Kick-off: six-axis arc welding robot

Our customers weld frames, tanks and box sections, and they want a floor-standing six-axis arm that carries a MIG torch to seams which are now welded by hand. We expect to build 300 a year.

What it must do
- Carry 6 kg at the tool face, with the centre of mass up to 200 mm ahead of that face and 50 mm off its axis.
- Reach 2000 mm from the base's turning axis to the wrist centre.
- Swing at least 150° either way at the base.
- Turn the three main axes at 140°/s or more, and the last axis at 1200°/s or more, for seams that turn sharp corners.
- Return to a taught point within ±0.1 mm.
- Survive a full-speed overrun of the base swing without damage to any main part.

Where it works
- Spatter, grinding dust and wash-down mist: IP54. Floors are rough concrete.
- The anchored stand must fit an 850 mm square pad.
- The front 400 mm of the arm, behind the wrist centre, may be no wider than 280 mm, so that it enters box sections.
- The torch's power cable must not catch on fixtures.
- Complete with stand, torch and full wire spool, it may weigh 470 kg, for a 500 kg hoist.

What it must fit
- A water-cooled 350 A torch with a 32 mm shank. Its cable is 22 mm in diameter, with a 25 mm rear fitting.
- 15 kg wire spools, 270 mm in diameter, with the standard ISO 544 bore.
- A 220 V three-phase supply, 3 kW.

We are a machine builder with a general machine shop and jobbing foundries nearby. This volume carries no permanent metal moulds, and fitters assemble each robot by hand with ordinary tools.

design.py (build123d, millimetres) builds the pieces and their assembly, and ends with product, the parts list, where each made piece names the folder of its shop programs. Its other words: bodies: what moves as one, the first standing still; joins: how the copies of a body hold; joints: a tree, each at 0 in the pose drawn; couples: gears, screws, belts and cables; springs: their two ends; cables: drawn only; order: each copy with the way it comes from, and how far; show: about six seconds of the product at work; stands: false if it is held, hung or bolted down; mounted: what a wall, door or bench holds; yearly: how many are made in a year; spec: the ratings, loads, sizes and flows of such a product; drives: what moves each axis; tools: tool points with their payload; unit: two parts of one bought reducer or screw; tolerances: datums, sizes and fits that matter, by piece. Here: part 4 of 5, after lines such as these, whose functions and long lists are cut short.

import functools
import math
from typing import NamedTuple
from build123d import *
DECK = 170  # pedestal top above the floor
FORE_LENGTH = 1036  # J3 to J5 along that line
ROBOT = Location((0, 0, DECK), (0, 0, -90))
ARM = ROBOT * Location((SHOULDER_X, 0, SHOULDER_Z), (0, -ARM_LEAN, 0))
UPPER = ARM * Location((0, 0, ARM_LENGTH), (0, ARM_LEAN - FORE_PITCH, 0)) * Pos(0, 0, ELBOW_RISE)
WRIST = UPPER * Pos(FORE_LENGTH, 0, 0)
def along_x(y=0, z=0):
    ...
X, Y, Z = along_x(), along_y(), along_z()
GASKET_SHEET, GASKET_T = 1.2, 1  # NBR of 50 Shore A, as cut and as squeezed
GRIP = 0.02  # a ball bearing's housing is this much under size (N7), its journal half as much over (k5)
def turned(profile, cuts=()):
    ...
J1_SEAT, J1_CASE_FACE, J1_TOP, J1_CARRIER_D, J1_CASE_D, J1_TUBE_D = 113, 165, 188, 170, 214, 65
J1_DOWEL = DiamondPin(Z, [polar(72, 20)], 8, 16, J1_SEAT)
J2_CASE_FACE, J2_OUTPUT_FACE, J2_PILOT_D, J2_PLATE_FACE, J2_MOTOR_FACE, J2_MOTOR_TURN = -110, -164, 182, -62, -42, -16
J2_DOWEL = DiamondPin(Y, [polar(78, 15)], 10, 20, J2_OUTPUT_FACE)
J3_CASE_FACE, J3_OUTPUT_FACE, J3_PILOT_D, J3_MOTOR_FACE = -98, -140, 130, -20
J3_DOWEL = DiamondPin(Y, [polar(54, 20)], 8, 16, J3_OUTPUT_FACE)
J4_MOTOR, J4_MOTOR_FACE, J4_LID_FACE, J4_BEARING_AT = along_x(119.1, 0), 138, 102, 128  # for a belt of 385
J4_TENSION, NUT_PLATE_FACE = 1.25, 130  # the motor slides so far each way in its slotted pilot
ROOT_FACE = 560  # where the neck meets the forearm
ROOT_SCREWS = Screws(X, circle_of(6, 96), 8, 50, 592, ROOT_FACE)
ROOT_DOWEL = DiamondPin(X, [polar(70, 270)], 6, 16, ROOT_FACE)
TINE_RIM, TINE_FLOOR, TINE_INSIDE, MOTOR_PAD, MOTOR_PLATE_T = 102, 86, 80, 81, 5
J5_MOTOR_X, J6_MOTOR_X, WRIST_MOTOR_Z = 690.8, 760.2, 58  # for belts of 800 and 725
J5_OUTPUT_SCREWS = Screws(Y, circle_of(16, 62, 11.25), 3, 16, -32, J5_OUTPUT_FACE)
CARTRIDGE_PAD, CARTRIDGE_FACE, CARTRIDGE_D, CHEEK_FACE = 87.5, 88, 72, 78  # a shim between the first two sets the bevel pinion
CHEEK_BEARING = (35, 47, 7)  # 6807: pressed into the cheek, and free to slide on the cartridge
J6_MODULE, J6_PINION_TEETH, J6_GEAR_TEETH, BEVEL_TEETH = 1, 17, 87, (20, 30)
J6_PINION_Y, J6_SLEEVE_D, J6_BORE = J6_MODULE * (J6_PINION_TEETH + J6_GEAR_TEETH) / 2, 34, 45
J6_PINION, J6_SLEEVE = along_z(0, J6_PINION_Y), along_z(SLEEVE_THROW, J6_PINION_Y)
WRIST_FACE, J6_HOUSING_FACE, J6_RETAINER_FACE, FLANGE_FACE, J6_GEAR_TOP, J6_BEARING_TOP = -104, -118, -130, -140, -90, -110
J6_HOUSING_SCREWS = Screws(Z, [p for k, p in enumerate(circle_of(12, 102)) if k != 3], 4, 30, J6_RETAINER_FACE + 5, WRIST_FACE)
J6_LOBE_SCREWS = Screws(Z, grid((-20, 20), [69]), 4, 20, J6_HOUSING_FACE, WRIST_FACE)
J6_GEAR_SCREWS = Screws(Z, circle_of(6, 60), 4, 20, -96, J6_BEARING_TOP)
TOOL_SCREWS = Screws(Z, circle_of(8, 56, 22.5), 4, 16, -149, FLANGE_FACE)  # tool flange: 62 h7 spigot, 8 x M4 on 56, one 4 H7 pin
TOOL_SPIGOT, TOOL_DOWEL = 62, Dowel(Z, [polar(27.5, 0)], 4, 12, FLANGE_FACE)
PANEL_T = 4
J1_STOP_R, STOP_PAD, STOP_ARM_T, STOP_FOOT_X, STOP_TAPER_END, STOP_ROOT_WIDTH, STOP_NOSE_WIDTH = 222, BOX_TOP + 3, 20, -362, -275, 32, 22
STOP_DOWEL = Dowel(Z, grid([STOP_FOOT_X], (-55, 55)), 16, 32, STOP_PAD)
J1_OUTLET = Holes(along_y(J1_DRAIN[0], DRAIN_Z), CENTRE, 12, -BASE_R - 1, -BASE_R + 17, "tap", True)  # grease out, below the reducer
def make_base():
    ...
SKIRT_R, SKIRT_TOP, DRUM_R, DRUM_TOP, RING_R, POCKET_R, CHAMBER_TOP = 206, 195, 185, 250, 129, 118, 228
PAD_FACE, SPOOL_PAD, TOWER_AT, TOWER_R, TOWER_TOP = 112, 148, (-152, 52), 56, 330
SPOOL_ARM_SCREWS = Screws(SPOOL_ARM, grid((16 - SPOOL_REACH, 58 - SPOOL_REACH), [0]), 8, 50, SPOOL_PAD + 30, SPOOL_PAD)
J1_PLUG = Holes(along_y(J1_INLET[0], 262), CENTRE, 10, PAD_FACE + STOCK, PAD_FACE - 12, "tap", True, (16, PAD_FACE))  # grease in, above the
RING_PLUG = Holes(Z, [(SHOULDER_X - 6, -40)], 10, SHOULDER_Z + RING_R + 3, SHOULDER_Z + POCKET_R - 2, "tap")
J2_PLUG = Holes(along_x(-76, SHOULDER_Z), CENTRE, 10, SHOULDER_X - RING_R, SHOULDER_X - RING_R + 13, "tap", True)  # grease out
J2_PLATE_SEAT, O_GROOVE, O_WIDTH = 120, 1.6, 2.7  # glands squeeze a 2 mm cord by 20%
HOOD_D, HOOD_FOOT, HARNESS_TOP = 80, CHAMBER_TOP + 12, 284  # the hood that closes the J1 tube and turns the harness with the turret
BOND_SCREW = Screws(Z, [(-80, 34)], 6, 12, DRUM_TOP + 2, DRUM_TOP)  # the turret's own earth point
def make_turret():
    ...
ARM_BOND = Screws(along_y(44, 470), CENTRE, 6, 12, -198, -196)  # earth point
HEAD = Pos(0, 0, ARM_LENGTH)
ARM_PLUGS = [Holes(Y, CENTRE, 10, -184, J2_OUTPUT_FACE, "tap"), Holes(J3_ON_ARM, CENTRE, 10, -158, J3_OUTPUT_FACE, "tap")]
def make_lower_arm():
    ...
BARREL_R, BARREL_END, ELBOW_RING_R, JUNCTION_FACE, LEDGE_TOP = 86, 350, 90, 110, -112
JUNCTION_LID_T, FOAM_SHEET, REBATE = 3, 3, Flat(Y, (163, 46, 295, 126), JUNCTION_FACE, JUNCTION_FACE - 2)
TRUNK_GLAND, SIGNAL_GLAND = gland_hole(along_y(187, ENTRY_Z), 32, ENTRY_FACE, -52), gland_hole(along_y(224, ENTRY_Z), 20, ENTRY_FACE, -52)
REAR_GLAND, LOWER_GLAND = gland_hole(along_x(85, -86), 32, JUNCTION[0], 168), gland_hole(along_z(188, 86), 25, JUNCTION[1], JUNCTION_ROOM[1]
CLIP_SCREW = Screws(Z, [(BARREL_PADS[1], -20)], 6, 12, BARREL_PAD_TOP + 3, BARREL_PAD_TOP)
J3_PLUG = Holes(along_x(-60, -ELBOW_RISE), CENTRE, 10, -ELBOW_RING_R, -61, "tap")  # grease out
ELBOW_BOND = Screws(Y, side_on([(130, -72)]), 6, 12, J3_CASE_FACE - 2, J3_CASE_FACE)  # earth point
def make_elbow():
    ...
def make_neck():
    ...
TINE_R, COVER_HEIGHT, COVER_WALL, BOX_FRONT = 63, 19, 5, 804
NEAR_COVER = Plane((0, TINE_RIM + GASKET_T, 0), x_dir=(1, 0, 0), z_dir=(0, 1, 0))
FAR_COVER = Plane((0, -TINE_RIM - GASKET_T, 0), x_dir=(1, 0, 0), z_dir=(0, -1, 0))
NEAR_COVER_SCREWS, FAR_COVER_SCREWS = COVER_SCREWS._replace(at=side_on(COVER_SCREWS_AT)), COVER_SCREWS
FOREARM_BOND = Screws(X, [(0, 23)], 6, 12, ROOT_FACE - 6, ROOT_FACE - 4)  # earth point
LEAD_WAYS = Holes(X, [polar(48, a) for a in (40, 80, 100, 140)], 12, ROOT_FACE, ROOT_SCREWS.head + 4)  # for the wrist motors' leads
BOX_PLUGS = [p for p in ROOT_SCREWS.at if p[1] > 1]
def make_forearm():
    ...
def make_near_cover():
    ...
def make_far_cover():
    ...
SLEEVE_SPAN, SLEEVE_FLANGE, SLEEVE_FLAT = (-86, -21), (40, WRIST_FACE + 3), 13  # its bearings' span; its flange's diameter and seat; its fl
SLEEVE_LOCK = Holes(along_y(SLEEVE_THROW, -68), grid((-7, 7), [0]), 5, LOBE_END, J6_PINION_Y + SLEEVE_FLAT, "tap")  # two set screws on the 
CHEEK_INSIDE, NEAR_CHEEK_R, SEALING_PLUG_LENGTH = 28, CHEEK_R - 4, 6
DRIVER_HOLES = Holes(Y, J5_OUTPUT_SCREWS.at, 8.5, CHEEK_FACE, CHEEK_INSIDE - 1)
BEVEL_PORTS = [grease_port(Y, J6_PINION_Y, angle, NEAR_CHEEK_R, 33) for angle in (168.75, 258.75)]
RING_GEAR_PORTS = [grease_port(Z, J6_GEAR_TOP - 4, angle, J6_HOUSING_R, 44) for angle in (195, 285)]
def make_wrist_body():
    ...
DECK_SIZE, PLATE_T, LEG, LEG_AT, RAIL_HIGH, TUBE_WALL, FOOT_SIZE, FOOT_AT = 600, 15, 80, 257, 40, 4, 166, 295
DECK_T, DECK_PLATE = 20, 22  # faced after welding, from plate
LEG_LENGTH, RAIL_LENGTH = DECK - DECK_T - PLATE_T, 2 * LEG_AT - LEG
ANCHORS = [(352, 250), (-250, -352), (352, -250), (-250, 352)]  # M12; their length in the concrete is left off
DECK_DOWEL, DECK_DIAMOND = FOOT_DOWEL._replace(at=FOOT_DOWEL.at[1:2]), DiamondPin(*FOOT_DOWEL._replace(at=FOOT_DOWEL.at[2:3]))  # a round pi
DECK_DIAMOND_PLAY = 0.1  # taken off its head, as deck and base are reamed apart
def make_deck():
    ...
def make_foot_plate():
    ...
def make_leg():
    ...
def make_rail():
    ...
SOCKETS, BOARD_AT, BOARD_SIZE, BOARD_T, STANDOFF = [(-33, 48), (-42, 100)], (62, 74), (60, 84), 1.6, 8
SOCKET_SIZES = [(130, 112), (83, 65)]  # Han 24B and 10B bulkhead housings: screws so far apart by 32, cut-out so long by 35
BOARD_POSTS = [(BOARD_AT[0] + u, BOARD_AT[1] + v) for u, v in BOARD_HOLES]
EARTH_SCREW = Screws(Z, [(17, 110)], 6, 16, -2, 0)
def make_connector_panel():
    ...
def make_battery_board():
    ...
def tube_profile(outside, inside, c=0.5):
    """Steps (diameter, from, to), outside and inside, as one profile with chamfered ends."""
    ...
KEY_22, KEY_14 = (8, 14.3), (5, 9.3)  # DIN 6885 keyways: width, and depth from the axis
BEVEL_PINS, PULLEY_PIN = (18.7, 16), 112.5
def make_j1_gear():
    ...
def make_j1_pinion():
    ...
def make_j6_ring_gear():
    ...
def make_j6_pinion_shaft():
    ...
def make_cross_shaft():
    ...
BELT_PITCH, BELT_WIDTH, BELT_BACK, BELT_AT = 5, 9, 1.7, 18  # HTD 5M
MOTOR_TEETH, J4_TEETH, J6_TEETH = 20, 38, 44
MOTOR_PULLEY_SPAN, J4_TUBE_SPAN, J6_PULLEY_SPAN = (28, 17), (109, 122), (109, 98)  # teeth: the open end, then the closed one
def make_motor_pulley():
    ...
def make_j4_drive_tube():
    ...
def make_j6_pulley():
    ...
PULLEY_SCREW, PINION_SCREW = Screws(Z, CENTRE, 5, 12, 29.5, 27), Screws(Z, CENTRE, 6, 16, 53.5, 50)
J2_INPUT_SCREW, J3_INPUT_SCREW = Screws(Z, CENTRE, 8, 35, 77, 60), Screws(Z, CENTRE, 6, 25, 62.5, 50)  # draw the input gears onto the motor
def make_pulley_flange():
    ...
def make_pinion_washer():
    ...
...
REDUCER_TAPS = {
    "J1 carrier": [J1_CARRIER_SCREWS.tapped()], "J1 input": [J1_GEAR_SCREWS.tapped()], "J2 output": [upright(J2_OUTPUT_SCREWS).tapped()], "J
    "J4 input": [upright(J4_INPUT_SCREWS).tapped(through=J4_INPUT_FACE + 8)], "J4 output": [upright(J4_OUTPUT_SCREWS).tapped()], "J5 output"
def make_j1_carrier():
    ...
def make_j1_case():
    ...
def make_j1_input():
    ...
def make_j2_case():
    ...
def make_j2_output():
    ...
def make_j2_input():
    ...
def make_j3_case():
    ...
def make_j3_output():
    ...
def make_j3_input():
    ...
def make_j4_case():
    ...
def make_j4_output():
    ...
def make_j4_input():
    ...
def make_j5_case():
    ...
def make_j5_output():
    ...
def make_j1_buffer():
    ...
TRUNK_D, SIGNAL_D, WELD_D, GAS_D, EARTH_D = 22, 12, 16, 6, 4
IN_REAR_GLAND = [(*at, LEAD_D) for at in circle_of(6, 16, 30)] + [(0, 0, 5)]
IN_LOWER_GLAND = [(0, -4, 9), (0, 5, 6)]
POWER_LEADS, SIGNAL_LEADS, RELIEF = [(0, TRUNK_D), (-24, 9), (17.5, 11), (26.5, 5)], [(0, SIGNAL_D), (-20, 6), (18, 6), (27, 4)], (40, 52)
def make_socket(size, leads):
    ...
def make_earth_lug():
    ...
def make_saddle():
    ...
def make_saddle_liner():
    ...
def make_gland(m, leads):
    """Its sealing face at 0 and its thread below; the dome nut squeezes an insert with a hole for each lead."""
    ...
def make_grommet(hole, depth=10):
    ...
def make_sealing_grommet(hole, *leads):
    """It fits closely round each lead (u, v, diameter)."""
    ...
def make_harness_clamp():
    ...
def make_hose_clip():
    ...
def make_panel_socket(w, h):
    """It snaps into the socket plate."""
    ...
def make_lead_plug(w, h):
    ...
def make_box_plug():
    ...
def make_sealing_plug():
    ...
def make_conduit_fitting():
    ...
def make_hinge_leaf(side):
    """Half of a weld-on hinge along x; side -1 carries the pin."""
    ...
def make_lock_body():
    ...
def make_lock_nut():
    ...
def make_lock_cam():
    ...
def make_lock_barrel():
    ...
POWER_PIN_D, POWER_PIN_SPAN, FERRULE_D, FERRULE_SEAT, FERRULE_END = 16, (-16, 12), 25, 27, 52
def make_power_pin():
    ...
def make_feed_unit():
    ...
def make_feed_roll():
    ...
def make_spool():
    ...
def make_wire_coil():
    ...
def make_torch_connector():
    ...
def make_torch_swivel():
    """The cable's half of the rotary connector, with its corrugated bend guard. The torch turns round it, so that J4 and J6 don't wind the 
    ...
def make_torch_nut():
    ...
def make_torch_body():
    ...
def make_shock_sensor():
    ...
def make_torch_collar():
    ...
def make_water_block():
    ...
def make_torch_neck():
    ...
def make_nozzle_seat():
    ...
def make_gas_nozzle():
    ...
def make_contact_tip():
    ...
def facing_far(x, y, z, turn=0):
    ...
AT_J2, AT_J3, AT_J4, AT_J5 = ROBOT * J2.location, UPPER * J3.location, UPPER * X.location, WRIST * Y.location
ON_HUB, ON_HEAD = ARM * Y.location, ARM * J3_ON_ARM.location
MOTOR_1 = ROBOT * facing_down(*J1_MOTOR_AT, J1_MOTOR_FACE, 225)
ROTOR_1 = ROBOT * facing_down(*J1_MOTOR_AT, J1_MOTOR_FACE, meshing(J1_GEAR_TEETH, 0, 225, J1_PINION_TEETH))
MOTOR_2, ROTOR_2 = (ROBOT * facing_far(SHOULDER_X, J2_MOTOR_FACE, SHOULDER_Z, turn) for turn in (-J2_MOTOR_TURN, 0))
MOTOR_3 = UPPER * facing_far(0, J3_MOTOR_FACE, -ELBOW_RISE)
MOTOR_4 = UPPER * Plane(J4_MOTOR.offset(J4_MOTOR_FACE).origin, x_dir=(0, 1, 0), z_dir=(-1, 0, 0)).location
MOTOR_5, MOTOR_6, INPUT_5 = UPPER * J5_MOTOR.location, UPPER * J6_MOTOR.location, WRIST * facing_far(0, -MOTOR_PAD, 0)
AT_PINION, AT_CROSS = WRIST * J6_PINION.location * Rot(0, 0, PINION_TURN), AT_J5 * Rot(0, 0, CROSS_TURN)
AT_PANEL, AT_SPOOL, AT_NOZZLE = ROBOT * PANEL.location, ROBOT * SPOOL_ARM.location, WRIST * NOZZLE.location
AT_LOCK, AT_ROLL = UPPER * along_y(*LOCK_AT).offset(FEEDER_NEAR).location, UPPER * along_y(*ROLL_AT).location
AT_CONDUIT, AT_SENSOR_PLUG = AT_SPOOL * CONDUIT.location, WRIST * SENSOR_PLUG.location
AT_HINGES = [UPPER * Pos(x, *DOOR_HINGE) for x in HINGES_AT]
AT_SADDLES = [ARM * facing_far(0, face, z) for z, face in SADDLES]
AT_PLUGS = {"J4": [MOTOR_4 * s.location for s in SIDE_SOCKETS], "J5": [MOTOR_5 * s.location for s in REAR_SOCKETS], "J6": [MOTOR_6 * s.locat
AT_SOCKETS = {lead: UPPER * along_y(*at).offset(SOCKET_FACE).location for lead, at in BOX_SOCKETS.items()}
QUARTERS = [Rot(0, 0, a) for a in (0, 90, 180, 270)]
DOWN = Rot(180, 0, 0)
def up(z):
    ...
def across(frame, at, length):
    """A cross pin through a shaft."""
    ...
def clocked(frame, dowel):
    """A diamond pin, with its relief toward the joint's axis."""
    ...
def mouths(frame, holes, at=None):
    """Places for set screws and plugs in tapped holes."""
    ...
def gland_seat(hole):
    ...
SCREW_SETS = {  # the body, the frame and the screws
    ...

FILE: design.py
    "near cover": ("forearm", UPPER * NEAR_COVER.location, NEAR_COVER_SCREWS), "far cover": ("forearm", UPPER * FAR_COVER.location, FAR_COVER_SCREWS),
    "J5 output": ("wrist", WRIST, J5_OUTPUT_SCREWS), "J6 housing": ("wrist", WRIST, J6_HOUSING_SCREWS), "J6 lobe": ("wrist", WRIST, J6_LOBE_SCREWS),
    "J6 gear": ("flange", WRIST, J6_GEAR_SCREWS), "tool": ("flange", WRIST, TOOL_SCREWS), "holder": ("flange", WRIST, HOLDER_SCREWS), "post top": ("flange", WRIST, POST_TOP_SCREWS),
    "post end": ("flange", WRIST, POST_END_SCREWS), "pinch": ("flange", WRIST, PINCH_SCREW), "holder side": ("flange", WRIST, HOLDER_SIDE_SCREW),
    "spool arm": ("turret", ROBOT, SPOOL_ARM_SCREWS), "spindle": ("turret", AT_SPOOL, SPINDLE_SCREW), "drag": ("turret", AT_SPOOL, DRAG_SCREW), "guide": ("turret", AT_SPOOL, GUIDE_SCREWS),
    "conduit": ("turret", AT_CONDUIT, CONDUIT_SCREWS)}


def screw_piece(s):
    """The root's screws are painted over, and so are listed apart from the others of their size."""
    return f"{'Root screw' if s is ROOT_SCREWS else 'Screw'} M{s.m}x{s.length}"


def screws(m, length, kind="Screw"):
    """Every cap screw of one size, set after set."""
    return [frame * place * make_screw(m, length) for _, frame, s in SCREW_SETS.values() if screw_piece(s) == f"{kind} M{m}x{length}" for place in s.places()]


def screw_names():
    names, count = {}, {}
    for key, (_, _, s) in SCREW_SETS.items():
        piece = screw_piece(s)
        names[key] = copies(piece, count.get(piece, 0) + 1, count.get(piece, 0) + len(s.at))
        count[piece] = count.get(piece, 0) + len(s.at)
    return names


def copies(piece, first, last):
    return [f"{piece}-{k}" for k in range(first, last + 1)]


if __name__ == "__main__":
    deck = make_deck()
    foot_plate = make_foot_plate()
    leg = make_leg()
    rail = make_rail()
    anchor_stud = turned(tube_profile([(12, -50, 0)], []))
    anchor_washer = make_ring(13, 24, 2.5)
    anchor_nut = make_nut(12, 20.8, 10.8)
    base = make_base()
    j1_carrier = make_j1_carrier()
    o_ring_100 = make_o_ring(J1_FACE_RING)
    j1_cable_tube = make_j1_cable_tube()
    j1_grommet = make_grommet(J1_TUBE_BORE)
    stop_arm = make_stop_arm()
    pin_16x32 = make_pin(16, 32)
    j1_buffer = make_j1_buffer()
    pin_12x32 = make_pin(12, 32)
    diamond_pin_12x32 = make_diamond_pin(DECK_DIAMOND.d, DECK_DIAMOND.length, DECK_DIAMOND_PLAY)
    pin_8x20 = make_pin(8, 20)
    connector_panel = make_connector_panel()
    power_socket = make_socket(SOCKET_SIZES[0], POWER_LEADS)
    signal_socket = make_socket(SOCKET_SIZES[1], SIGNAL_LEADS)
    earth_lug = make_earth_lug()
    earth_nut = make_nut(6, 11.5, 5.2)
    panel_gasket = make_panel_gasket()
    standoff = make_ring(3, 4.2, STANDOFF)
    battery_board = make_battery_board()
    turret = make_turret()
    j1_case = make_j1_case()
    o_ring_214 = make_o_ring(214 - 2 * O_GROOVE)
    lip_seal_65x85 = make_lip_seal(65, 85, 10)
    stop_pin = make_stop_pin()
    j1_input = make_j1_input()
    j1_gear = make_j1_gear()
    motor_1_5_kw = make_motor_130()
    o_ring_110 = make_o_ring(110 - 2 * O_GROOVE)
    rotor_1_5_kw = make_shaft(22, 28, 8, 50, KEY_22, PINION_SCREW)
    j1_pinion = make_j1_pinion()
    pinion_washer = make_pinion_washer()
    grease_plug = make_set_screw(10, 10)
    drain_plug = make_set_screw(12, 12)
    harness_hood = make_harness_hood()
    harness_clamp = make_harness_clamp()
    tower_lid = make_tower_lid()
    j2_case = make_j2_case()
    o_ring_182 = make_o_ring(182 - 2 * O_GROOVE)
    j2_motor_plate = make_j2_motor_plate()
    o_ring_120 = make_o_ring(J2_PLATE_SEAT)
    lip_seal_50x68 = make_lip_seal(50, 68, 8)
    motor_3_kw = make_j2_motor()
    rotor_3_kw = make_shaft(35, 35, 3, 60, (10, 20.8), J2_INPUT_SCREW)
    j2_input = make_j2_input()
    lower_arm = make_lower_arm()
    j2_output = make_j2_output()
    o_ring_20 = make_o_ring(OUTPUT_RING)

    pin_10x20 = make_diamond_pin(J2_DOWEL.d, J2_DOWEL.length)
    j3_output = make_j3_output()
    o_ring_130 = make_o_ring(130 - 2 * O_GROOVE)
    pin_8x16 = make_diamond_pin(J3_DOWEL.d, J3_DOWEL.length)
    saddle = make_saddle()
    saddle_liner = make_saddle_liner()
    elbow = make_elbow()
    j3_case = make_j3_case()
    lip_seal_35x47 = make_lip_seal(35, 47, 7)
    j3_input = make_j3_input()
    j4_case = make_j4_case()
    o_ring_142 = make_o_ring(142 - 2 * O_GROOVE)
    j4_input = make_j4_input()
    j4_drive_tube = make_j4_drive_tube()
    bearing_6812_inner = make_ring(60, 66, 10)
    bearing_6812_outer = make_ring(66.1, 78, 10)
    nut_plate = make_nut_plate()
    motor_400_w = make_motor_60()
    brake_400_w = make_motor_60_brake(SIDE_SOCKETS)
    power_plug = make_motor_plug(SOCKET_KEYS[0])
    encoder_plug = make_motor_plug(SOCKET_KEYS[1])
    rotor_400_w = make_shaft(14, 17, 4, 27, KEY_14, PULLEY_SCREW, -11)
    motor_pulley = make_motor_pulley()
    pulley_flange = make_pulley_flange()
    j4_belt = make_belt((-J4_MOTOR.origin.Y, 0), J4_TEETH)
    sleeve_bush = make_sleeve_bush()
    j4_belt_lid = make_j4_belt_lid()
    junction_gasket = make_junction_gasket()
    junction_lid = make_junction_lid()
    trunk_gland = make_gland(TRUNK_GLAND.d, [(0, 0, TRUNK_D)])
    signal_gland = make_gland(SIGNAL_GLAND.d, [(0, 0, SIGNAL_D)])
    rear_gland = make_gland(REAR_GLAND.d, IN_REAR_GLAND)
    lower_gland = make_gland(LOWER_GLAND.d, IN_LOWER_GLAND)
    socket_plate = make_socket_plate()
    lead_socket = make_panel_socket(*LEAD_SOCKET)
    lead_plug = make_lead_plug(*LEAD_SOCKET)
    j3_socket = make_panel_socket(*J3_SOCKET)
    j3_plug = make_lead_plug(*J3_SOCKET)
    feeder_shelf = make_feeder_shelf()
    feeder_case = make_feeder_case()
    feeder_front = make_feeder_front()
    feeder_back = make_feeder_back()
    feeder_grommet = make_sealing_grommet(16, (0, 0, 5))
    conduit_grommet = make_sealing_grommet(16, (0, 0, 9))
    hose_grommet = make_sealing_grommet(16, (0, 0, 8))
    torch_grommet = make_sealing_grommet(FRONT_HOLES[0], (0, 0, FERRULE_D + PLAY))
    supply_grommet = make_sealing_grommet(FRONT_HOLES[1], (0, -4, WELD_D), (0, 9, GAS_D))
    water_grommet = make_sealing_grommet(FRONT_HOLES[2], (-6.5, 0, 8), (6.5, 0, 8))
    end_seal = make_end_seal()
    hinge_seal = make_hinge_seal()
    sill_seal = make_sill_seal()
    hose_clip = make_hose_clip()
    feed_unit = make_feed_unit()
    power_pin = make_power_pin()
    feed_roll = make_feed_roll()
    hinge_leaf = make_hinge_leaf(-1)
    hinge_flap = make_hinge_leaf(1)
    feeder_door = make_feeder_door()
    feeder_window = make_feeder_window()
    lock_body = make_lock_body()
    lock_nut = make_lock_nut()
    lock_barrel = make_lock_barrel()
    lock_cam = make_lock_cam()
    j4_output = make_j4_output()
    neck = make_neck()
    j4_sleeve = make_j4_sleeve()
    forearm = make_forearm()
    torch_liner = make_torch_liner()
    lead_bush = make_ring(LEAD_D, LEAD_WAYS.d + 1.4, 12)
    pin_6x16 = make_diamond_pin(ROOT_DOWEL.d, ROOT_DOWEL.length)
    blanking_plug = make_box_plug()
    j5_case = make_j5_case()
    o_ring_90 = make_o_ring(90 - 2 * O_GROOVE)
    j5_input = make_shaft(14, 17, 4, 27, KEY_14, PULLEY_SCREW, -9)
    motor_200_w = make_motor_60()
    brake_200_w = make_motor_60_brake(REAR_SOCKETS)
    motor_plate = make_motor_plate()
    rotor_200_w = make_shaft(14, 17, 4, 27, KEY_14, PULLEY_SCREW, -11)
    j5_belt = make_belt((FORE_LENGTH - J5_MOTOR_X, -WRIST_MOTOR_Z), MOTOR_TEETH)
    j6_belt = make_belt((FORE_LENGTH - J6_MOTOR_X, WRIST_MOTOR_Z), J6_TEETH)
    j6_cartridge = make_j6_cartridge()
    o_ring_35 = make_o_ring(CARTRIDGE_SEAL[0] - 2 * O_GROOVE)
    cartridge_shim = make_cartridge_shim()
    bearing_6807_inner = make_ring(35, 39, 7)
    bearing_6807_outer = make_ring(39.1, 47, 7)
    bearing_6900_outer = make_ring(13.9, 22, 6)
    bearing_6900_inner = make_ring(10, 13.8, 6)
    cross_shaft = make_cross_shaft()
    bevel_pinion = make_bevel(*BEVEL_TEETH, 16, 22, BEVEL_PINS[0])
    j6_pulley = make_j6_pulley()
    pin_3x16 = make_ring(1.8, 3.06, 16)
    cover_gasket = make_cover_gasket()
    near_cover = make_near_cover()
    far_cover = make_far_cover()
    wrist_body = make_wrist_body()
    j5_output = make_j5_output()
    o_ring_70 = make_o_ring(70 - 2 * O_GROOVE)
    pinion_sleeve = make_pinion_sleeve()
    set_screw_m5 = make_set_screw(5, 10)
    wrist_grease_plug = make_set_screw(6, 6)
    sealing_plug = make_sealing_plug()
    j6_pinion_shaft = make_j6_pinion_shaft()
    bevel_wheel = make_bevel(*BEVEL_TEETH[::-1], 18, -SLEEVE_SPAN[1], BEVEL_PINS[1])
    lip_seal_50x62 = make_lip_seal(50, 62, 5)
    j6_housing = make_j6_housing()
    j6_bearing_outer = make_ring(78, 86, 8)
    j6_retainer = make_j6_retainer()
    lip_seal_75x90 = make_lip_seal(75, 90, 8)
    j6_bearing_inner = make_ring(70, 77.9, 8)
    tool_flange = make_tool_flange()
    j6_ring_gear = make_j6_ring_gear()
    pin_4x12 = make_pin(4, 12)
    torch_adapter = make_torch_adapter()
    holder_plate = make_holder_plate()
    holder_post = make_holder_post()
    torch_clamp = make_torch_clamp()
    torch_insulator = make_torch_insulator()
    torch_key = make_pin(TORCH_KEY.d + GRIP, KEY_LENGTH)
    torch_connector = make_torch_connector()
    torch_swivel = make_torch_swivel()
    torch_nut = make_torch_nut()
    torch_body = make_torch_body()
    shock_sensor = make_shock_sensor()
    torch_collar = make_torch_collar()
    water_block = make_water_block()
    torch_neck = make_torch_neck()
    nozzle_seat = make_nozzle_seat()
    gas_nozzle = make_gas_nozzle()
    contact_tip = make_contact_tip()
    spool_arm = make_spool_arm()
    spool_guard = make_spool_guard()
    spool_spindle = make_spool_spindle()
    drag_disc = make_drag_disc()
    drag_spring = make_drag_spring()
    drag_washer = make_drag_washer()
    wire_guide = make_wire_guide()
    conduit_plate = make_conduit_plate()
    conduit_nut = make_nut(10, 18.5, 5)
    conduit_fitting = make_conduit_fitting()
    spool_hub = make_spool_hub()
    thrust_washer = make_thrust_washer()
    spool = make_spool()
    wire_coil = make_wire_coil()
    hub_cap = make_hub_cap()
    assembly = Compound(children=[
        ROBOT * up(-DECK_T) * deck,  # Deck-1
        *[turn * Pos(FOOT_AT, FOOT_AT) * foot_plate for turn in QUARTERS],  # Foot plate
        *[turn * Pos(LEG_AT, LEG_AT, PLATE_T) * leg for turn in QUARTERS],  # Leg
        *[turn * along_x(LEG_AT, DECK - DECK_T - RAIL_HIGH / 2).offset(-RAIL_LENGTH / 2).location * rail for turn in QUARTERS],  # Rail
        *[Pos(x, y, 50) * anchor_stud for x, y in ANCHORS],  # Anchor stud
        *[Pos(x, y, PLATE_T) * anchor_washer for x, y in ANCHORS],  # Anchor washer
        *[Pos(x, y, PLATE_T + 2.5) * anchor_nut for x, y in ANCHORS],  # Anchor nut
        ROBOT * DECK_DOWEL.places()[0] * pin_12x32,  # Pin 12x32-1
        clocked(ROBOT, DECK_DIAMOND) * diamond_pin_12x32,  # Diamond pin 12x32-1
        ROBOT * base,  # Base-1
        mouths(ROBOT, J1_OUTLET, J1_OUTLET.mouth + 2)[0] * drain_plug,  # Drain plug-1
        ROBOT * j1_carrier,  # J1 carrier-1
        ROBOT * up(J1_SEAT + O_GROOVE - 1) * o_ring_100,  # O-ring 100-1
        ROBOT * j1_cable_tube,  # J1 cable tube-1
        *[ROBOT * up(end) * turn * j1_grommet for end, turn in zip(J1_TUBE_SPAN, (Location(), DOWN))],  # J1 grommet
        ROBOT * up(STOP_PAD) * stop_arm,  # Stop arm-1
        *[ROBOT * place * pin_16x32 for place in STOP_DOWEL.places()],  # Pin 16x32
        *[ROBOT * up(STOP_PAD) * BUFFER_HOLE.axis.location * turn * up(BUFFER_HOLE.mouth) * j1_buffer for turn in (Location(), DOWN)],  # J1 buffer
        clocked(ROBOT, J1_DOWEL) * pin_8x16,  # Pin 8x16-1
        AT_PANEL * connector_panel,  # Connector panel-1
        AT_PANEL * Pos(*SOCKETS[0]) * power_socket,  # Power socket-1
        AT_PANEL * Pos(*SOCKETS[1]) * signal_socket,  # Signal socket-1
        *[AT_PANEL * Pos(*EARTH_SCREW.at[0], z) * Rot(0, 0, 180) * earth_lug for z in (-2, PANEL_T)],  # Earth lug
        AT_PANEL * Pos(*EARTH_SCREW.at[0], PANEL_T + 2) * earth_nut,  # Earth nut-1
        AT_PANEL * up(PANEL_T - SQUEEZE) * panel_gasket,  # Panel gasket-1
        *[AT_PANEL * Pos(*at) * standoff for at in BOARD_POSTS],  # Standoff
        AT_PANEL * Pos(*BOARD_AT, STANDOFF) * battery_board,  # Battery board-1
        ROBOT * turret,  # Turret-1
        ROBOT * j1_case,  # J1 case-1
        ROBOT * up(O_RINGS["J1 case"][1]) * o_ring_214,  # O-ring 214-1
        ROBOT * up(HOOD_FOOT) * DOWN * lip_seal_65x85,  # Lip seal 65x85-1
        ROBOT * Pos(J1_STOP_R, 0) * stop_pin,  # Stop pin-1
        ROBOT * j1_input,  # J1 input-1
        ROBOT * j1_gear,  # J1 gear-1
        MOTOR_1 * motor_1_5_kw,  # Motor 1.5 kW-1
        MOTOR_1 * up(2.5) * o_ring_110,  # O-ring 110-1
        ROTOR_1 * rotor_1_5_kw,  # Rotor 1.5 kW-1
        ROTOR_1 * j1_pinion,  # J1 pinion-1
        ROTOR_1 * up(50.5) * pinion_washer,  # Pinion washer-1
        *[place * grease_plug for place in mouths(ROBOT, J1_PLUG, PAD_FACE) + mouths(ROBOT, J2_PLUG)],  # Grease plug
        ROBOT * Pos(*BOND_SCREW.at[0], DRUM_TOP) * earth_lug,  # Earth lug-3
        ROBOT * harness_hood,  # Harness hood-1
        ROBOT * harness_clamp,  # Harness clamp-1
        ROBOT * Pos(*TOWER_AT, TOWER_TOP) * tower_lid,  # Tower lid-1
        AT_J2 * j2_case,  # J2 case-1
        AT_J2 * up(O_RINGS["J2 case"][1]) * o_ring_182,  # O-ring 182-1
        AT_J2 * j2_motor_plate,  # J2 motor plate-1
        AT_J2 * up(J2_PLATE_FACE - O_WIDTH / 2) * o_ring_120,  # O-ring 120-1
        AT_J2 * up(-47) * DOWN * lip_seal_50x68,  # Lip seal 50x68-1
        MOTOR_2 * motor_3_kw,  # Motor 3 kW-1
        ROTOR_2 * rotor_3_kw,  # Rotor 3 kW-1
        AT_J2 * j2_input,  # J2 input-1
        ARM * lower_arm,  # Lower arm-1
        ON_HUB * j2_output,  # J2 output-1
        ON_HUB * up(J2_OUTPUT_FACE + O_GROOVE - 1) * o_ring_20,  # O-ring 20-1
        ON_HUB * up(O_RINGS["J2 output"][1]) * o_ring_182,  # O-ring 182-2
        clocked(ARM, J2_DOWEL) * pin_10x20,  # Pin 10x20-1
        ON_HEAD * j3_output,  # J3 output-1
        ON_HEAD * up(J3_OUTPUT_FACE + O_GROOVE - 1) * o_ring_20,  # O-ring 20-2
        ON_HEAD * up(O_RINGS["J3 output"][1]) * o_ring_130,  # O-ring 130-1
        clocked(ARM * HEAD, J3_DOWEL) * pin_8x16,  # Pin 8x16-2
        *[mouths(ARM, hole)[0] * grease_plug for hole in ARM_PLUGS],  # Grease plug
        *[place * saddle for place in AT_SADDLES],  # Saddle
        *[place * saddle_liner for place in AT_SADDLES],  # Saddle liner
        ARM * ARM_BOND.axis.offset(ARM_BOND.head).location * Rot(0, 0, 45) * earth_lug,  # Earth lug-4
        UPPER * elbow,  # Elbow-1
        UPPER * ELBOW_BOND.axis.location * Pos(*ELBOW_BOND.at[0], ELBOW_BOND.head) * Rot(0, 0, 90) * earth_lug,  # Earth lug-5
        mouths(UPPER, J3_PLUG)[0] * grease_plug,  # Grease plug-5
        mouths(ROBOT, RING_PLUG)[0] * grease_plug,  # Grease plug-6
        AT_J3 * j3_case,  # J3 case-1
        AT_J3 * up(O_RINGS["J3 case"][1]) * o_ring_130,  # O-ring 130-2
        AT_J3 * up(-29) * DOWN * lip_seal_35x47,  # Lip seal 35x47-1
        MOTOR_3 * motor_1_5_kw,  # Motor 1.5 kW-2
        MOTOR_3 * up(2.5) * o_ring_110,  # O-ring 110-2
        MOTOR_3 * rotor_1_5_kw,  # Rotor 1.5 kW-2
        AT_J3 * j3_input,  # J3 input-1
        AT_J4 * j4_case,  # J4 case-1
        AT_J4 * up(O_RINGS["J4 case"][1]) * o_ring_142,  # O-ring 142-1
        AT_J4 * j4_input,  # J4 input-1
        AT_J4 * j4_drive_tube,  # J4 drive tube-1
        AT_J4 * up(J4_BEARING_AT) * bearing_6812_inner,  # 6812 inner-1
        AT_J4 * up(J4_BEARING_AT) * bearing_6812_outer,  # 6812 outer-1
        UPPER * J4_MOTOR.offset(NUT_PLATE_FACE - NUT_PLATE[1]).location * nut_plate,  # Nut plate-1
        MOTOR_4 * motor_400_w,  # Motor 400 W-1
        MOTOR_4 * brake_400_w,  # Brake 400 W-1
        MOTOR_4 * rotor_400_w,  # Rotor 400 W-1
        MOTOR_4 * motor_pulley,  # Motor pulley-1
        MOTOR_4 * up(MOTOR_PULLEY_SPAN[0]) * pulley_flange,  # Pulley flange-1
        MOTOR_4 * up(BELT_AT) * j4_belt,  # J4 belt-1
        AT_J4 * sleeve_bush,  # Sleeve bush-1
        AT_J4 * up(J4_LID_FACE - 3) * j4_belt_lid,  # J4 belt lid-1
        UPPER * Y.offset((REBATE.mouth + REBATE.floor - FOAM_SHEET) / 2).location * junction_gasket,  # Junction gasket-1
        UPPER * Y.offset(JUNCTION_FACE).location * junction_lid,  # Junction lid-1
        gland_seat(TRUNK_GLAND) * trunk_gland,  # Trunk gland-1
        gland_seat(SIGNAL_GLAND) * signal_gland,  # Signal gland-1
        gland_seat(REAR_GLAND) * rear_gland,  # Rear gland-1
        gland_seat(LOWER_GLAND) * lower_gland,  # Lower gland-1
        UPPER * socket_plate,  # Socket plate-1
        *[place * lead_socket for lead, place in AT_SOCKETS.items() if lead != "J3 power"],  # Lead socket
        *[place * lead_plug for lead, place in AT_SOCKETS.items() if lead != "J3 power"],  # Lead plug
        AT_SOCKETS["J3 power"] * j3_socket,  # J3 socket-1
        AT_SOCKETS["J3 power"] * j3_plug,  # J3 plug-1
        UPPER * up(LEDGE_TOP) * feeder_shelf,  # Feeder shelf-1
        UPPER * feeder_case,  # Feeder case-1
        AT_J4 * up(FEEDER_FRONT - SHEET_T) * feeder_front,  # Feeder front-1
        AT_J4 * up(FEEDER_BACK) * feeder_back,  # Feeder back-1
        AT_J4 * Pos(*LEAD_ENTRY, FEEDER_FRONT) * DOWN * feeder_grommet,  # Feeder grommet-1
        AT_J4 * Pos(*REAR_ENTRIES[0], FEEDER_BACK) * conduit_grommet,  # Conduit grommet-1
        *[AT_J4 * Pos(*at, FEEDER_BACK) * hose_grommet for at in REAR_ENTRIES[1:]],  # Hose grommet
        AT_J4 * Pos(*FRONT_ENTRIES[0], FEEDER_FRONT) * DOWN * torch_grommet,  # Torch grommet-1
        AT_J4 * Pos(*FRONT_ENTRIES[1], FEEDER_FRONT) * DOWN * supply_grommet,  # Supply grommet-1
        AT_J4 * Pos(*FRONT_ENTRIES[2], FEEDER_FRONT) * DOWN * water_grommet,  # Water grommet-1
        *[AT_J4 * up(at) * end_seal for at in (FEEDER_FRONT - SHEET_T - SEAL_T, FEEDER_BACK + SHEET_T)],  # End seal
        UPPER * up(DOOR_UNDER - SEAL_T) * hinge_seal,  # Hinge seal-1
        UPPER * Y.offset(LIP_Y).location * sill_seal,  # Sill seal-1
        UPPER * Pos(*CLIP_SCREW.at[0], CLIP_SCREW.face) * hose_clip,  # Hose clip-1
        UPPER * feed_unit,  # Feed unit-1
        AT_J4 * power_pin,  # Power pin-1
        AT_ROLL * feed_roll,  # Feed roll-1
        *[place * hinge_leaf for place in AT_HINGES],  # Hinge leaf
        *[place * hinge_flap for place in AT_HINGES],  # Hinge flap
        UPPER * feeder_door,  # Feeder door-1
        UPPER * facing_far(0, FEEDER_NEAR - SHEET_T, 0) * feeder_window,  # Feeder window-1
        AT_LOCK * lock_body,  # Lock body-1
        AT_LOCK * up(-SHEET_T - 3) * lock_nut,  # Lock nut-1
        AT_LOCK * lock_barrel,  # Lock barrel-1
        AT_LOCK * up(LOCK_SCREW.head) * lock_cam,  # Lock cam-1
        AT_J4 * j4_output,  # J4 output-1
        UPPER * neck,  # Neck-1
        AT_J4 * j4_sleeve,  # J4 sleeve-1
        UPPER * forearm,  # Forearm-1
        AT_J4 * Pos(*FOREARM_BOND.at[0], FOREARM_BOND.head) * Rot(0, 0, 120) * earth_lug,  # Earth lug-6
        *[AT_J4 * Pos(*at, ROOT_FACE + 1) * lead_bush for at in LEAD_WAYS.at],  # Lead bush
        AT_J4 * torch_liner,  # Torch liner-1
        clocked(UPPER, ROOT_DOWEL) * pin_6x16,  # Pin 6x16-1
        *[AT_J4 * Pos(*at, BOX_FRONT) * blanking_plug for at in BOX_PLUGS],  # Blanking plug
        AT_J5 * j5_case,  # J5 case-1
        AT_J5 * up(O_RINGS["J5 case"][1]) * o_ring_90,  # O-ring 90-1
        INPUT_5 * j5_input,  # J5 input-1
        INPUT_5 * motor_pulley,  # Motor pulley-2
        INPUT_5 * up(MOTOR_PULLEY_SPAN[0]) * pulley_flange,  # Pulley flange-2
        MOTOR_5 * motor_200_w,  # Motor 200 W-1
        MOTOR_5 * brake_200_w,  # Brake 200 W-1
        MOTOR_5 * motor_plate,  # Motor plate-1
        MOTOR_5 * rotor_200_w,  # Rotor 200 W-1
        MOTOR_5 * motor_pulley,  # Motor pulley-3
        MOTOR_5 * up(MOTOR_PULLEY_SPAN[0]) * pulley_flange,  # Pulley flange-3
        MOTOR_5 * up(BELT_AT) * j5_belt,  # J5 belt-1
        MOTOR_6 * motor_200_w,  # Motor 200 W-2
        MOTOR_6 * brake_200_w,  # Brake 200 W-2
        MOTOR_6 * motor_plate,  # Motor plate-2
        MOTOR_6 * rotor_200_w,  # Rotor 200 W-2
        MOTOR_6 * motor_pulley,  # Motor pulley-4
        MOTOR_6 * up(MOTOR_PULLEY_SPAN[0]) * pulley_flange,  # Pulley flange-4
        MOTOR_6 * up(BELT_AT) * j6_belt,  # J6 belt-1
        *[power * power_plug for power, _ in AT_PLUGS.values()],  # Power plug
        *[encoder * encoder_plug for _, encoder in AT_PLUGS.values()],  # Encoder plug
        AT_J5 * j6_cartridge,  # J6 cartridge-1
        AT_J5 * up(CARTRIDGE_SEAL[1]) * o_ring_35,  # O-ring 35-1
        AT_J5 * up(CARTRIDGE_PAD) * cartridge_shim,  # Cartridge shim-1
        AT_J5 * up(CHEEK_FACE - CHEEK_BEARING[2]) * bearing_6807_inner,  # 6807 inner-1
        AT_J5 * up(CHEEK_FACE - CHEEK_BEARING[2]) * bearing_6807_outer,  # 6807 outer-1
        *[AT_J5 * up(at) * bearing_6900_outer for at in (74, 89)],  # 6900 outer
        *[AT_J5 * up(at) * bearing_6900_inner for at in (74, 89)],  # 6900 inner
        AT_CROSS * cross_shaft,  # Cross shaft-1
        AT_CROSS * up(J6_PINION_Y) * bevel_pinion,  # Bevel pinion-1
        AT_CROSS * j6_pulley,  # J6 pulley-1

        *[across(AT_CROSS, at, 16) * pin_3x16 for at in (J6_PINION_Y + BEVEL_PINS[0], PULLEY_PIN)],  # Pin 3x16
        *[UPPER * facing_far(0, y, 0) * cover_gasket for y in (TINE_RIM + GASKET_T + SQUEEZE, SQUEEZE - TINE_RIM)],  # Cover gasket
        UPPER * NEAR_COVER.location * near_cover,  # Near cover-1
        UPPER * FAR_COVER.location * far_cover,  # Far cover-1
        WRIST * wrist_body,  # Wrist body-1
        AT_J5 * j5_output,  # J5 output-1
        AT_J5 * up(O_RINGS["J5 output"][1]) * o_ring_70,  # O-ring 70-1
        WRIST * J6_SLEEVE.location * pinion_sleeve,  # Pinion sleeve-1
        *[place * set_screw_m5 for place in mouths(WRIST, SLEEVE_LOCK, SLEEVE_LOCK.floor + 10)],  # Set screw M5
        *[mouths(WRIST, port, port.mouth - 0.5)[0] * wrist_grease_plug for port in BEVEL_PORTS + RING_GEAR_PORTS],  # Wrist grease plug
        *[AT_J5 * Pos(*at, face) * turn * sealing_plug for face, turn in ((CHEEK_FACE, Location()), (CHEEK_INSIDE, DOWN)) for at in DRIVER_HOLES.at],  # Sealing plug
        *[AT_PINION * up(at) * bearing_6900_outer for at in (SLEEVE_SPAN[0], SLEEVE_SPAN[1] - 6)],  # 6900 outer
        *[AT_PINION * up(at) * bearing_6900_inner for at in (SLEEVE_SPAN[0], SLEEVE_SPAN[1] - 6)],  # 6900 inner
        AT_PINION * j6_pinion_shaft,  # J6 pinion shaft-1
        AT_PINION * DOWN * bevel_wheel,  # Bevel wheel-1
        across(AT_PINION, -BEVEL_PINS[1], 16) * pin_3x16,  # Pin 3x16-3
        WRIST * up(-78) * DOWN * lip_seal_50x62,  # Lip seal 50x62-1
        WRIST * j6_housing,  # J6 housing-1
        WRIST * up(J6_HOUSING_FACE) * j6_bearing_outer,  # J6 bearing outer-1
        WRIST * j6_retainer,  # J6 retainer-1
        WRIST * up(J6_RETAINER_FACE) * lip_seal_75x90,  # Lip seal 75x90-1
        WRIST * up(J6_HOUSING_FACE) * j6_bearing_inner,  # J6 bearing inner-1
        WRIST * tool_flange,  # Tool flange-1
        WRIST * j6_ring_gear,  # J6 ring gear-1
        *[WRIST * place * pin_4x12 for dowel in (TOOL_DOWEL, HOLDER_DOWEL, *POST_DOWELS) for place in dowel.places()],  # Pin 4x12
        WRIST * torch_adapter,  # Torch adapter-1
        WRIST * holder_plate,  # Holder plate-1
        WRIST * holder_post,  # Holder post-1
        WRIST * torch_clamp,  # Torch clamp-1
        WRIST * torch_insulator,  # Torch insulator-1
        WRIST * TORCH_KEY.axis.offset(TORCH_KEY.mouth).location * torch_key,  # Torch key-1
        WRIST * torch_connector,  # Torch connector-1
        WRIST * torch_swivel,  # Torch swivel-1
        WRIST * torch_nut,  # Torch nut-1
        WRIST * torch_body,  # Torch body-1
        WRIST * shock_sensor,  # Shock sensor-1
        WRIST * torch_collar,  # Torch collar-1
        WRIST * water_block,  # Water block-1
        WRIST * torch_neck,  # Torch neck-1
        AT_NOZZLE * nozzle_seat,  # Nozzle seat-1
        AT_NOZZLE * gas_nozzle,  # Gas nozzle-1
        AT_NOZZLE * contact_tip,  # Contact tip-1
        AT_SPOOL * ARM_BAR.location * spool_arm,  # Spool arm-1
        AT_SPOOL * GUARD_DOWEL.places()[0] * pin_4x12,  # Pin 4x12-7
        AT_SPOOL * spool_guard,  # Spool guard-1
        AT_SPOOL * spool_spindle,  # Spool spindle-1
        AT_SPOOL * up(186) * drag_disc,  # Drag disc-1
        AT_SPOOL * up(SPRING_SEAT) * drag_spring,  # Drag spring-1
        AT_SPOOL * up(DRAG_SCREW.face) * drag_washer,  # Drag washer-1
        AT_SPOOL * wire_guide,  # Wire guide-1
        AT_CONDUIT * conduit_plate,  # Conduit plate-1
        AT_CONDUIT * up(-5) * conduit_nut,  # Conduit nut-1
        AT_CONDUIT * up(CONDUIT_PLATE[2]) * conduit_fitting,  # Conduit fitting-1
        AT_SPOOL * spool_hub,  # Spool hub-1
        AT_SPOOL * up(SPRING_SEAT - 2) * thrust_washer,  # Thrust washer-1
        AT_SPOOL * Pos(*SPOOL_PIN, 189) * pin_8x20,  # Pin 8x20-1
        AT_SPOOL * spool,  # Spool-1
        AT_SPOOL * wire_coil,  # Wire coil-1
        AT_SPOOL * hub_cap,  # Hub cap-1
        *screws(3, 8),  # Screw M3x8
        *screws(3, 16),  # Screw M3x16
        *screws(3, 20),  # Screw M3x20
        *screws(4, 8),  # Screw M4x8
        *screws(4, 10),  # Screw M4x10
        *screws(4, 12),  # Screw M4x12
        *screws(4, 16),  # Screw M4x16
        *screws(4, 20),  # Screw M4x20
        *screws(4, 30),  # Screw M4x30
        *screws(5, 8),  # Screw M5x8
        *screws(5, 12),  # Screw M5x12
        *screws(5, 20),  # Screw M5x20
        *screws(5, 25),  # Screw M5x25
        *screws(6, 12),  # Screw M6x12
        *screws(6, 16),  # Screw M6x16
        *screws(6, 20),  # Screw M6x20
        *screws(6, 25),  # Screw M6x25
        *screws(6, 35),  # Screw M6x35
        *screws(8, 20),  # Screw M8x20
        *screws(8, 25),  # Screw M8x25
        *screws(8, 35),  # Screw M8x35
        *screws(8, 50, "Root screw"),  # Root screw M8x50
        *screws(8, 50),  # Screw M8x50
        *screws(10, 25),  # Screw M10x25
        *screws(10, 35),  # Screw M10x35
        *screws(10, 40),  # Screw M10x40
        *screws(10, 50),  # Screw M10x50
        *screws(12, 40),  # Screw M12x40
        *screws(12, 100),  # Screw M12x100
        *screws(16, 40),  # Screw M16x40
    ])

# ---------------------------------------------------------------- the product
ORANGE, BLACK = "#e8501e paint", "#18181a paint"
REDUCER_1 = "hollow cycloidal reducer, size 120C, 36.75:1, 1176 N m, 3920 N m of tilt"
REDUCER_2 = "cycloidal reducer, size 125N, 102.17:1, 1225 N m"
REDUCER_3 = "cycloidal reducer, size 42N, 81:1, 412 N m"
REDUCER_4 = "hollow strain wave reducer, size 32, 48 bore, 50:1, 76 N m, with crossed roller bearing"
REDUCER_5 = "strain wave reducer, size 20, 80:1, 34 N m, with crossed roller bearing"
SERVO_3000 = "AC servo motor 180 frame, 220 V 3 kW, 14.3 N m, short shaft 35 x 60, with 24 V brake and 23-bit absolute encoder"
SERVO_1500 = "AC servo motor 130 frame, 220 V 1.5 kW, 7.2 N m, sealed short shaft 22 x 50, with 24 V brake and 23-bit absolute encoder"
SERVO_400 = "AC servo motor 60 frame, 220 V 400 W, 1.27 N m, short shaft 14 x 27, with 24 V brake and 23-bit absolute encoder"
SERVO_200 = "AC servo motor 60 frame, 220 V 200 W, 0.64 N m, short shaft 14 x 27, with 24 V brake and 23-bit absolute encoder"
FEED_UNIT = "wire feed unit with gear motor 24 V 80 W, tachometer, sprung pressure roll, gas valve 24 V, clamp for a 16 power pin and insulated foot"
WIRE_SPOOL = "spool D270 with 15 kg of 1.2 mm ER70S-6 welding wire"
TORCH = "water-cooled robot MIG torch 350 A with shock sensor"
ROTARY = "endless rotary connector M20x1, 350 A, for current, gas, wire and sensor, with bend guard"
SADDLE = "cable saddle 62 x 28 with split five-way rubber liner"
S = screw_names()


def made(folder, material, finish, **more):
    return {"folder": folder, "material": material, "finish": finish, **more}


def bought(name, grams, finish, material="steel", **more):
    return {"bought": name, "grams": grams, "finish": finish, "material": material, **more}


def taps(cuts):
    return [thread for cut in cuts for thread in cut.threads()]


def male(d, pitch, a, b):
    return {"male": True, "d": d, "pitch": pitch, "from": [0, 0, a], "to": [0, 0, b]}


def gland(hole, what, grams):
    return bought(f"cable gland M{hole.d} x {hole.pitch}, IP68, with strain relief, {what}", grams, "black plastic", "PA6", threads=[male(hole.d, hole.pitch, 0, -8)])


def point(frame, x=0, y=0, z=0):
    return [round(v, 4) for v in (frame * Pos(x, y, z)).position]


def way(frame, x=0, y=0, z=0):
    return [round(v, 6) for v in (frame * Pos(x, y, z)).position - frame.position]


def hinge(name, carrier, moves, frame, at=0, sense=1, **more):
    """A joint about a frame's z."""
    return {"name": name, "type": "hinge", "on": carrier, "moves": moves, "at": point(frame, z=at), "axis": way(frame, z=sense), **more}


def put(what, frame, direction, travel):
    return {"put": [what] if isinstance(what, str) else what, "from": way(frame, *direction), "travel": travel}


def tighten(key):
    _, frame, s = SCREW_SETS[key]
    return put(S[key], frame * s.axis.location, (0, 0, s.up), s.length + 2)


def group(name, first, *steps):
    return {"group": name, "steps": [{"put": [first] if isinstance(first, str) else first}, *steps]}


def stretched(what):
    return {"put": [what], "in_place": "opened"}


FRONT, BACK, NEAR, FAR, ABOVE, BELOW = (1, 0, 0), (-1, 0, 0), (0, 1, 0), (0, -1, 0), (0, 0, 1), (0, 0, -1)
WORLD = Location()
# The aluminium castings are A356-T6 and the iron ones are stress relieved before machining; both heat treatments are left off
# The 6900 bearings are sealed and have the wider clearance (2RS C3), and the J6 bearing's rings are nipped by selected foil shims, which are left off
# Screws are set with thread locker; grease plugs, the pinion sleeve's set screws, the J6 flanges, the cartridge, the stop arm's screws and the two plain lids with liquid sealant
PIECES = {
    "Deck": made("deck", "mild steel S235", BLACK),
    "Foot plate": made("foot_plate", "mild steel S235", BLACK),
    "Leg": made("leg", "mild steel S235", BLACK),
    "Rail": made("rail", "mild steel S235", BLACK),
    "Base": made("base", "ductile iron", BLACK),
    "Turret": made("turret", "ductile iron", ORANGE),
    "Lower arm": made("lower_arm", "ductile iron", ORANGE),
    "Elbow": made("elbow", "aluminium A356", ORANGE),
    "Neck": made("neck", "aluminium A356", ORANGE),
    "Forearm": made("forearm", "aluminium A356", ORANGE),
    "Near cover": made("near_cover", "aluminium A356", ORANGE),
    "Far cover": made("far_cover", "aluminium A356", ORANGE),
    "Wrist body": made("wrist_body", "aluminium A356", ORANGE),
    "Connector panel": made("connector_panel", "mild steel S235", "zinc steel"),
    "Battery board": made("battery_board", "FR4", "green plastic"),
    "J1 gear": made("j1_gear", "case-hardening steel 16MnCr5", "steel"),
    "J1 pinion": made("j1_pinion", "case-hardening steel 16MnCr5", "steel"),
    "J6 ring gear": made("j6_ring_gear", "alloy steel 42CrMo4", "steel"),
    "J6 pinion shaft": made("j6_pinion_shaft", "case-hardening steel 16MnCr5", "steel"),
    "Cross shaft": made("cross_shaft", "alloy steel 42CrMo4", "steel"),
    "Motor pulley": made("motor_pulley", "aluminium 7075-T6", "aluminium"),
    "J4 drive tube": made("j4_drive_tube", "aluminium 6061-T6", "aluminium"),
    "J6 pulley": made("j6_pulley", "aluminium 7075-T6", "aluminium"),
    "Pulley flange": made("pulley_flange", "stainless steel 304", "stainless steel"),
    "Pinion washer": made("pinion_washer", "mild steel S235", "steel"),
    "J1 cable tube": made("j1_cable_tube", "steel C45", "steel"),
    "Stop pin": made("stop_pin", "alloy steel 42CrMo4", ORANGE),
    "Stop arm": made("stop_arm", "structural steel S355", BLACK),
    "Harness hood": made("harness_hood", "aluminium 6061-T6", "aluminium"),
    "J2 motor plate": made("j2_motor_plate", "aluminium 6061-T6", "#18181a anodised aluminium"),
    "J4 sleeve": made("j4_sleeve", "stainless steel 304", "stainless steel"),
    "Torch liner": made("torch_liner", "acetal (POM)", "black plastic"),
    "Sleeve bush": made("sleeve_bush", "acetal (POM)", "black plastic"),
    "Nut plate": made("nut_plate", "mild steel S235", "zinc steel"),
    "J6 cartridge": made("j6_cartridge", "aluminium 7075-T6", "aluminium"),
    "Pinion sleeve": made("pinion_sleeve", "steel C45", "steel"),
    "J6 housing": made("j6_housing", "aluminium 6061-T6", "#18181a anodised aluminium"),
    "J6 retainer": made("j6_retainer", "aluminium 6061-T6", "#18181a anodised aluminium"),
    "Tool flange": made("tool_flange", "alloy steel 42CrMo4", "blackened steel"),
    "Motor plate": made("motor_plate", "mild steel S235", "zinc steel"),
    "Tower lid": made("tower_lid", "steel DC01", ORANGE),
    "J4 belt lid": made("j4_belt_lid", "aluminium 5052-H32", ORANGE),
    "Junction lid": made("junction_lid", "steel DC01", ORANGE),
    "Socket plate": made("socket_plate", "galvanised steel DX51D", "zinc steel"),
    "Cover gasket": made("cover_gasket", "rubber NBR", "black rubber"),
    "Panel gasket": made("panel_gasket", "rubber NBR", "black rubber"),
    "Junction gasket": made("junction_gasket", "foam", "black rubber"),
    "Cartridge shim": made("cartridge_shim", "stainless steel 304", "stainless steel"),
    "Thrust washer": made("thrust_washer", "stainless steel 304", "stainless steel"),
    "Torch adapter": made("torch_adapter", "aluminium 6061-T6", "aluminium"),
    "Holder plate": made("holder_plate", "aluminium 6061-T6", "grey anodised aluminium"),
    "Holder post": made("holder_post", "aluminium 6061-T6", "grey anodised aluminium"),
    "Torch clamp": made("torch_clamp", "aluminium 6061-T6", "grey anodised aluminium"),
    "Torch insulator": made("torch_insulator", "phenolic laminate", "black plastic"),
    "Feeder shelf": made("feeder_shelf", "mild steel S235", BLACK),
    "Feeder case": made("feeder_case", "steel DC01", BLACK),
    "Feeder door": made("feeder_door", "steel DC01", ORANGE),
    "Feeder front": made("feeder_front", "steel DC01", ORANGE),
    "Feeder back": made("feeder_back", "steel DC01", ORANGE),
    "Feeder window": made("feeder_window", "acrylic", "#303030 plastic"),
    "End seal": made("end_seal", "foam", "black rubber"),
    "Hinge seal": made("hinge_seal", "foam", "black rubber"),
    "Sill seal": made("sill_seal", "foam", "black rubber"),
    "Spool arm": made("spool_arm", "mild steel S235", BLACK),
    "Spool spindle": made("spool_spindle", "steel C45", "zinc steel"),
    "Spool hub": made("spool_hub", "acetal (POM)", "black plastic", threads=[male(*HUB_THREAD, HUB_END, HUB_THREAD_END)]),
    "Hub cap": made("hub_cap", "acetal (POM)", "black plastic", threads=[{**male(*HUB_THREAD, SPOOL_SPAN[1], HUB_END), "male": False}]),
    "Drag disc": made("drag_disc", "cork", "cork"),
    "Drag washer": made("drag_washer", "stainless steel 304", "stainless steel"),
    "Drag spring": made("drag_spring", "spring steel", "steel"),
    "Spool guard": made("spool_guard", "PC", "clear"),
    "Wire guide": made("wire_guide", "mild steel S235", BLACK),
    "Conduit plate": made("conduit_plate", "phenolic laminate", "#e07030 plastic"),
    "J1 carrier": bought(REDUCER_1, 10200, "steel", threads=taps(REDUCER_TAPS["J1 carrier"])),
    "J1 case": bought(REDUCER_1, 8400, "steel"),
    "J1 input": bought(REDUCER_1, 900, "steel", threads=taps(REDUCER_TAPS["J1 input"])),
    "J2 case": bought(REDUCER_2, 5000, ORANGE),
    "J2 output": bought(REDUCER_2, 8200, "steel", threads=taps(REDUCER_TAPS["J2 output"])),
    "J2 input": bought(REDUCER_2, 700, "steel"),
    "J3 case": bought(REDUCER_3, 2100, ORANGE),
    "J3 output": bought(REDUCER_3, 3800, "steel", threads=taps(REDUCER_TAPS["J3 output"])),
    "J3 input": bought(REDUCER_3, 400, "steel"),
    "J4 case": bought(REDUCER_4, 1550, "steel"),
    "J4 output": bought(REDUCER_4, 950, "steel", threads=taps(REDUCER_TAPS["J4 output"])),
    "J4 input": bought(REDUCER_4, 520, "steel", threads=taps(REDUCER_TAPS["J4 input"])),
    "J5 case": bought(REDUCER_5, 520, "steel"),
    "J5 output": bought(REDUCER_5, 710, "steel", threads=taps(REDUCER_TAPS["J5 output"])),
    "J5 input": bought(REDUCER_5, 48, "steel", threads=taps([PULLEY_SCREW.tapped()])),
    "Motor 3 kW": bought(SERVO_3000, 18450, BLACK),
    "Rotor 3 kW": bought(SERVO_3000, 550, "steel", threads=taps([J2_INPUT_SCREW.tapped()])),
    "Motor 1.5 kW": bought(SERVO_1500, 8780, BLACK),
    "Rotor 1.5 kW": bought(SERVO_1500, 220, "steel", threads=taps([PINION_SCREW.tapped()])),
    "Motor 400 W": bought(SERVO_400, 1150, "aluminium"),
    "Brake 400 W": bought(SERVO_400, 550, BLACK),
    "Rotor 400 W": bought(SERVO_400, 50, "steel", threads=taps([PULLEY_SCREW.tapped()])),
    "Motor 200 W": bought(SERVO_200, 800, "aluminium"),
    "Brake 200 W": bought(SERVO_200, 500, BLACK),
    "Rotor 200 W": bought(SERVO_200, 50, "steel", threads=taps([PULLEY_SCREW.tapped()])),
    "J4 belt": bought("toothed belt HTD 385-5M-9", 15, "black rubber", "rubber"),
    "J5 belt": bought("toothed belt HTD 800-5M-9", 30, "black rubber", "rubber"),
    "J6 belt": bought("toothed belt HTD 725-5M-9", 27, "black rubber", "rubber"),
    "Bevel pinion": bought("hardened and lapped bevel gear, module 1, 20 teeth", 14, "blackened steel"),
    "Bevel wheel": bought("hardened and lapped bevel gear, module 1, 30 teeth", 28, "blackened steel"),
    "6900 inner": {"bought": "BEARING 6900"},
    "6900 outer": {"bought": "BEARING 6900"},
    "6807 inner": bought("ball bearing 6807-2RS, 35 x 47 x 7", 11, "steel"),
    "6807 outer": bought("ball bearing 6807-2RS, 35 x 47 x 7", 18, "steel"),
    "6812 inner": bought("ball bearing 6812-2RS, 60 x 78 x 10", 42, "steel"),
    "6812 outer": bought("ball bearing 6812-2RS, 60 x 78 x 10", 64, "steel"),
    "J6 bearing inner": bought("crossed roller bearing RA7008, 70 x 86 x 8", 45, "steel"),
    "J6 bearing outer": bought("crossed roller bearing RA7008, 70 x 86 x 8", 55, "steel"),
    "J1 buffer": bought("polyurethane stem buffer 18 x 8 for an 8 hole, 90 Shore A", 3, "black plastic", "TPU"),
    "Power socket": bought("heavy-duty bulkhead connector, size 24B, modular insert of 12 poles 40 A, 20 poles 16 A and 12 poles 10 A, 250 V, with strain-relief frame", 480, "grey paint", "aluminium"),
    "Signal socket": bought("heavy-duty bulkhead connector, size 10B, 42 poles, 10 A 250 V, with strain-relief frame", 240, "grey paint", "aluminium"),
    "Earth lug": bought("ring cable lug M6, 6 mm2", 4, "copper", "copper"),
    "Standoff": {"bought": "STANDOFF M3x8"},
    "Power plug": bought("keyed angled plug for a 60 frame servo, 6 poles, 10 A 250 V", 7, "black plastic", "PA6"),
    "Encoder plug": bought("keyed angled plug for a 60 frame servo's encoder, 7 poles, screened", 7, "black plastic", "PA6"),
    "Saddle": bought(SADDLE, 62, "zinc steel"),
    "Saddle liner": bought(SADDLE, 28, "black rubber", "rubber NBR"),
    "Trunk gland": gland(TRUNK_GLAND, "for 18 to 25", 26),
    "Signal gland": gland(SIGNAL_GLAND, "for 7 to 13", 10),
    "Rear gland": gland(REAR_GLAND, "seven-way insert", 32),
    "Lower gland": gland(LOWER_GLAND, "two-way insert", 18),
    "J1 grommet": bought("cable grommet for a 56 hole", 9, "black rubber", "rubber NBR"),
    "Feeder grommet": bought("slit sealing grommet for 5 cable in a 16 hole", 2, "black rubber", "rubber NBR"),
    "Conduit grommet": bought("slit sealing grommet for 9 conduit in a 16 hole", 2, "black rubber", "rubber NBR"),
    "Hose grommet": bought("slit sealing grommet for 8 hose in a 16 hole", 2, "black rubber", "rubber NBR"),
    "Torch grommet": bought("sealing grommet for a 25 ferrule in a 32 hole", 4, "black rubber", "rubber NBR"),
    "Supply grommet": bought("slit sealing grommet for 16 cable and 6 hose in a 28 hole", 5, "black rubber", "rubber NBR"),
    "Water grommet": bought("slit sealing grommet for two 8 hoses in a 26 hole", 5, "black rubber", "rubber NBR"),
    "Lead bush": bought("slit sealing bush for 6 cable in a 12 hole", 1, "black rubber", "rubber NBR"),
    "Hose clip": bought("twin P-clip for 8 mm hose", 9, "zinc steel"),
    "Lead socket": bought("snap-in panel socket, 8 crimp poles, 10 A 250 V, with coding pins", 4, "grey plastic", "PA6"),
    "Lead plug": bought("keyed cable plug, 8 crimp poles, 10 A 250 V, with coding pins", 4, "grey plastic", "PA6"),
    "J3 socket": bought("snap-in panel socket, 6 crimp poles, 23 A 600 V", 8, "grey plastic", "PA6"),
    "J3 plug": bought("keyed cable plug, 6 crimp poles, 23 A 600 V", 8, "grey plastic", "PA6"),
    "Blanking plug": bought("blanking plug for a 16 hole", 2, "black rubber", "rubber NBR"),
    "Sealing plug": bought("push-in sealing plug for an 8.5 hole, 6 long", 0.4, "black rubber", "rubber NBR"),
    "Conduit fitting": bought("wire conduit quick coupling M10", 60, "black plastic", "brass", threads=[male(10, 1.5, 0, -14)]),
    "Hinge leaf": bought("weld-on hinge 40 x 44", 22, BLACK),
    "Hinge flap": bought("weld-on hinge 40 x 44", 18, BLACK),
    "Lock body": bought("quarter-turn wing lock M18", 20, "chrome", "zinc", threads=[male(18, 1, 0, -7)]),
    "Lock barrel": bought("quarter-turn wing lock M18", 22, "chrome", "zinc", threads=taps([LOCK_SCREW.tapped()])),
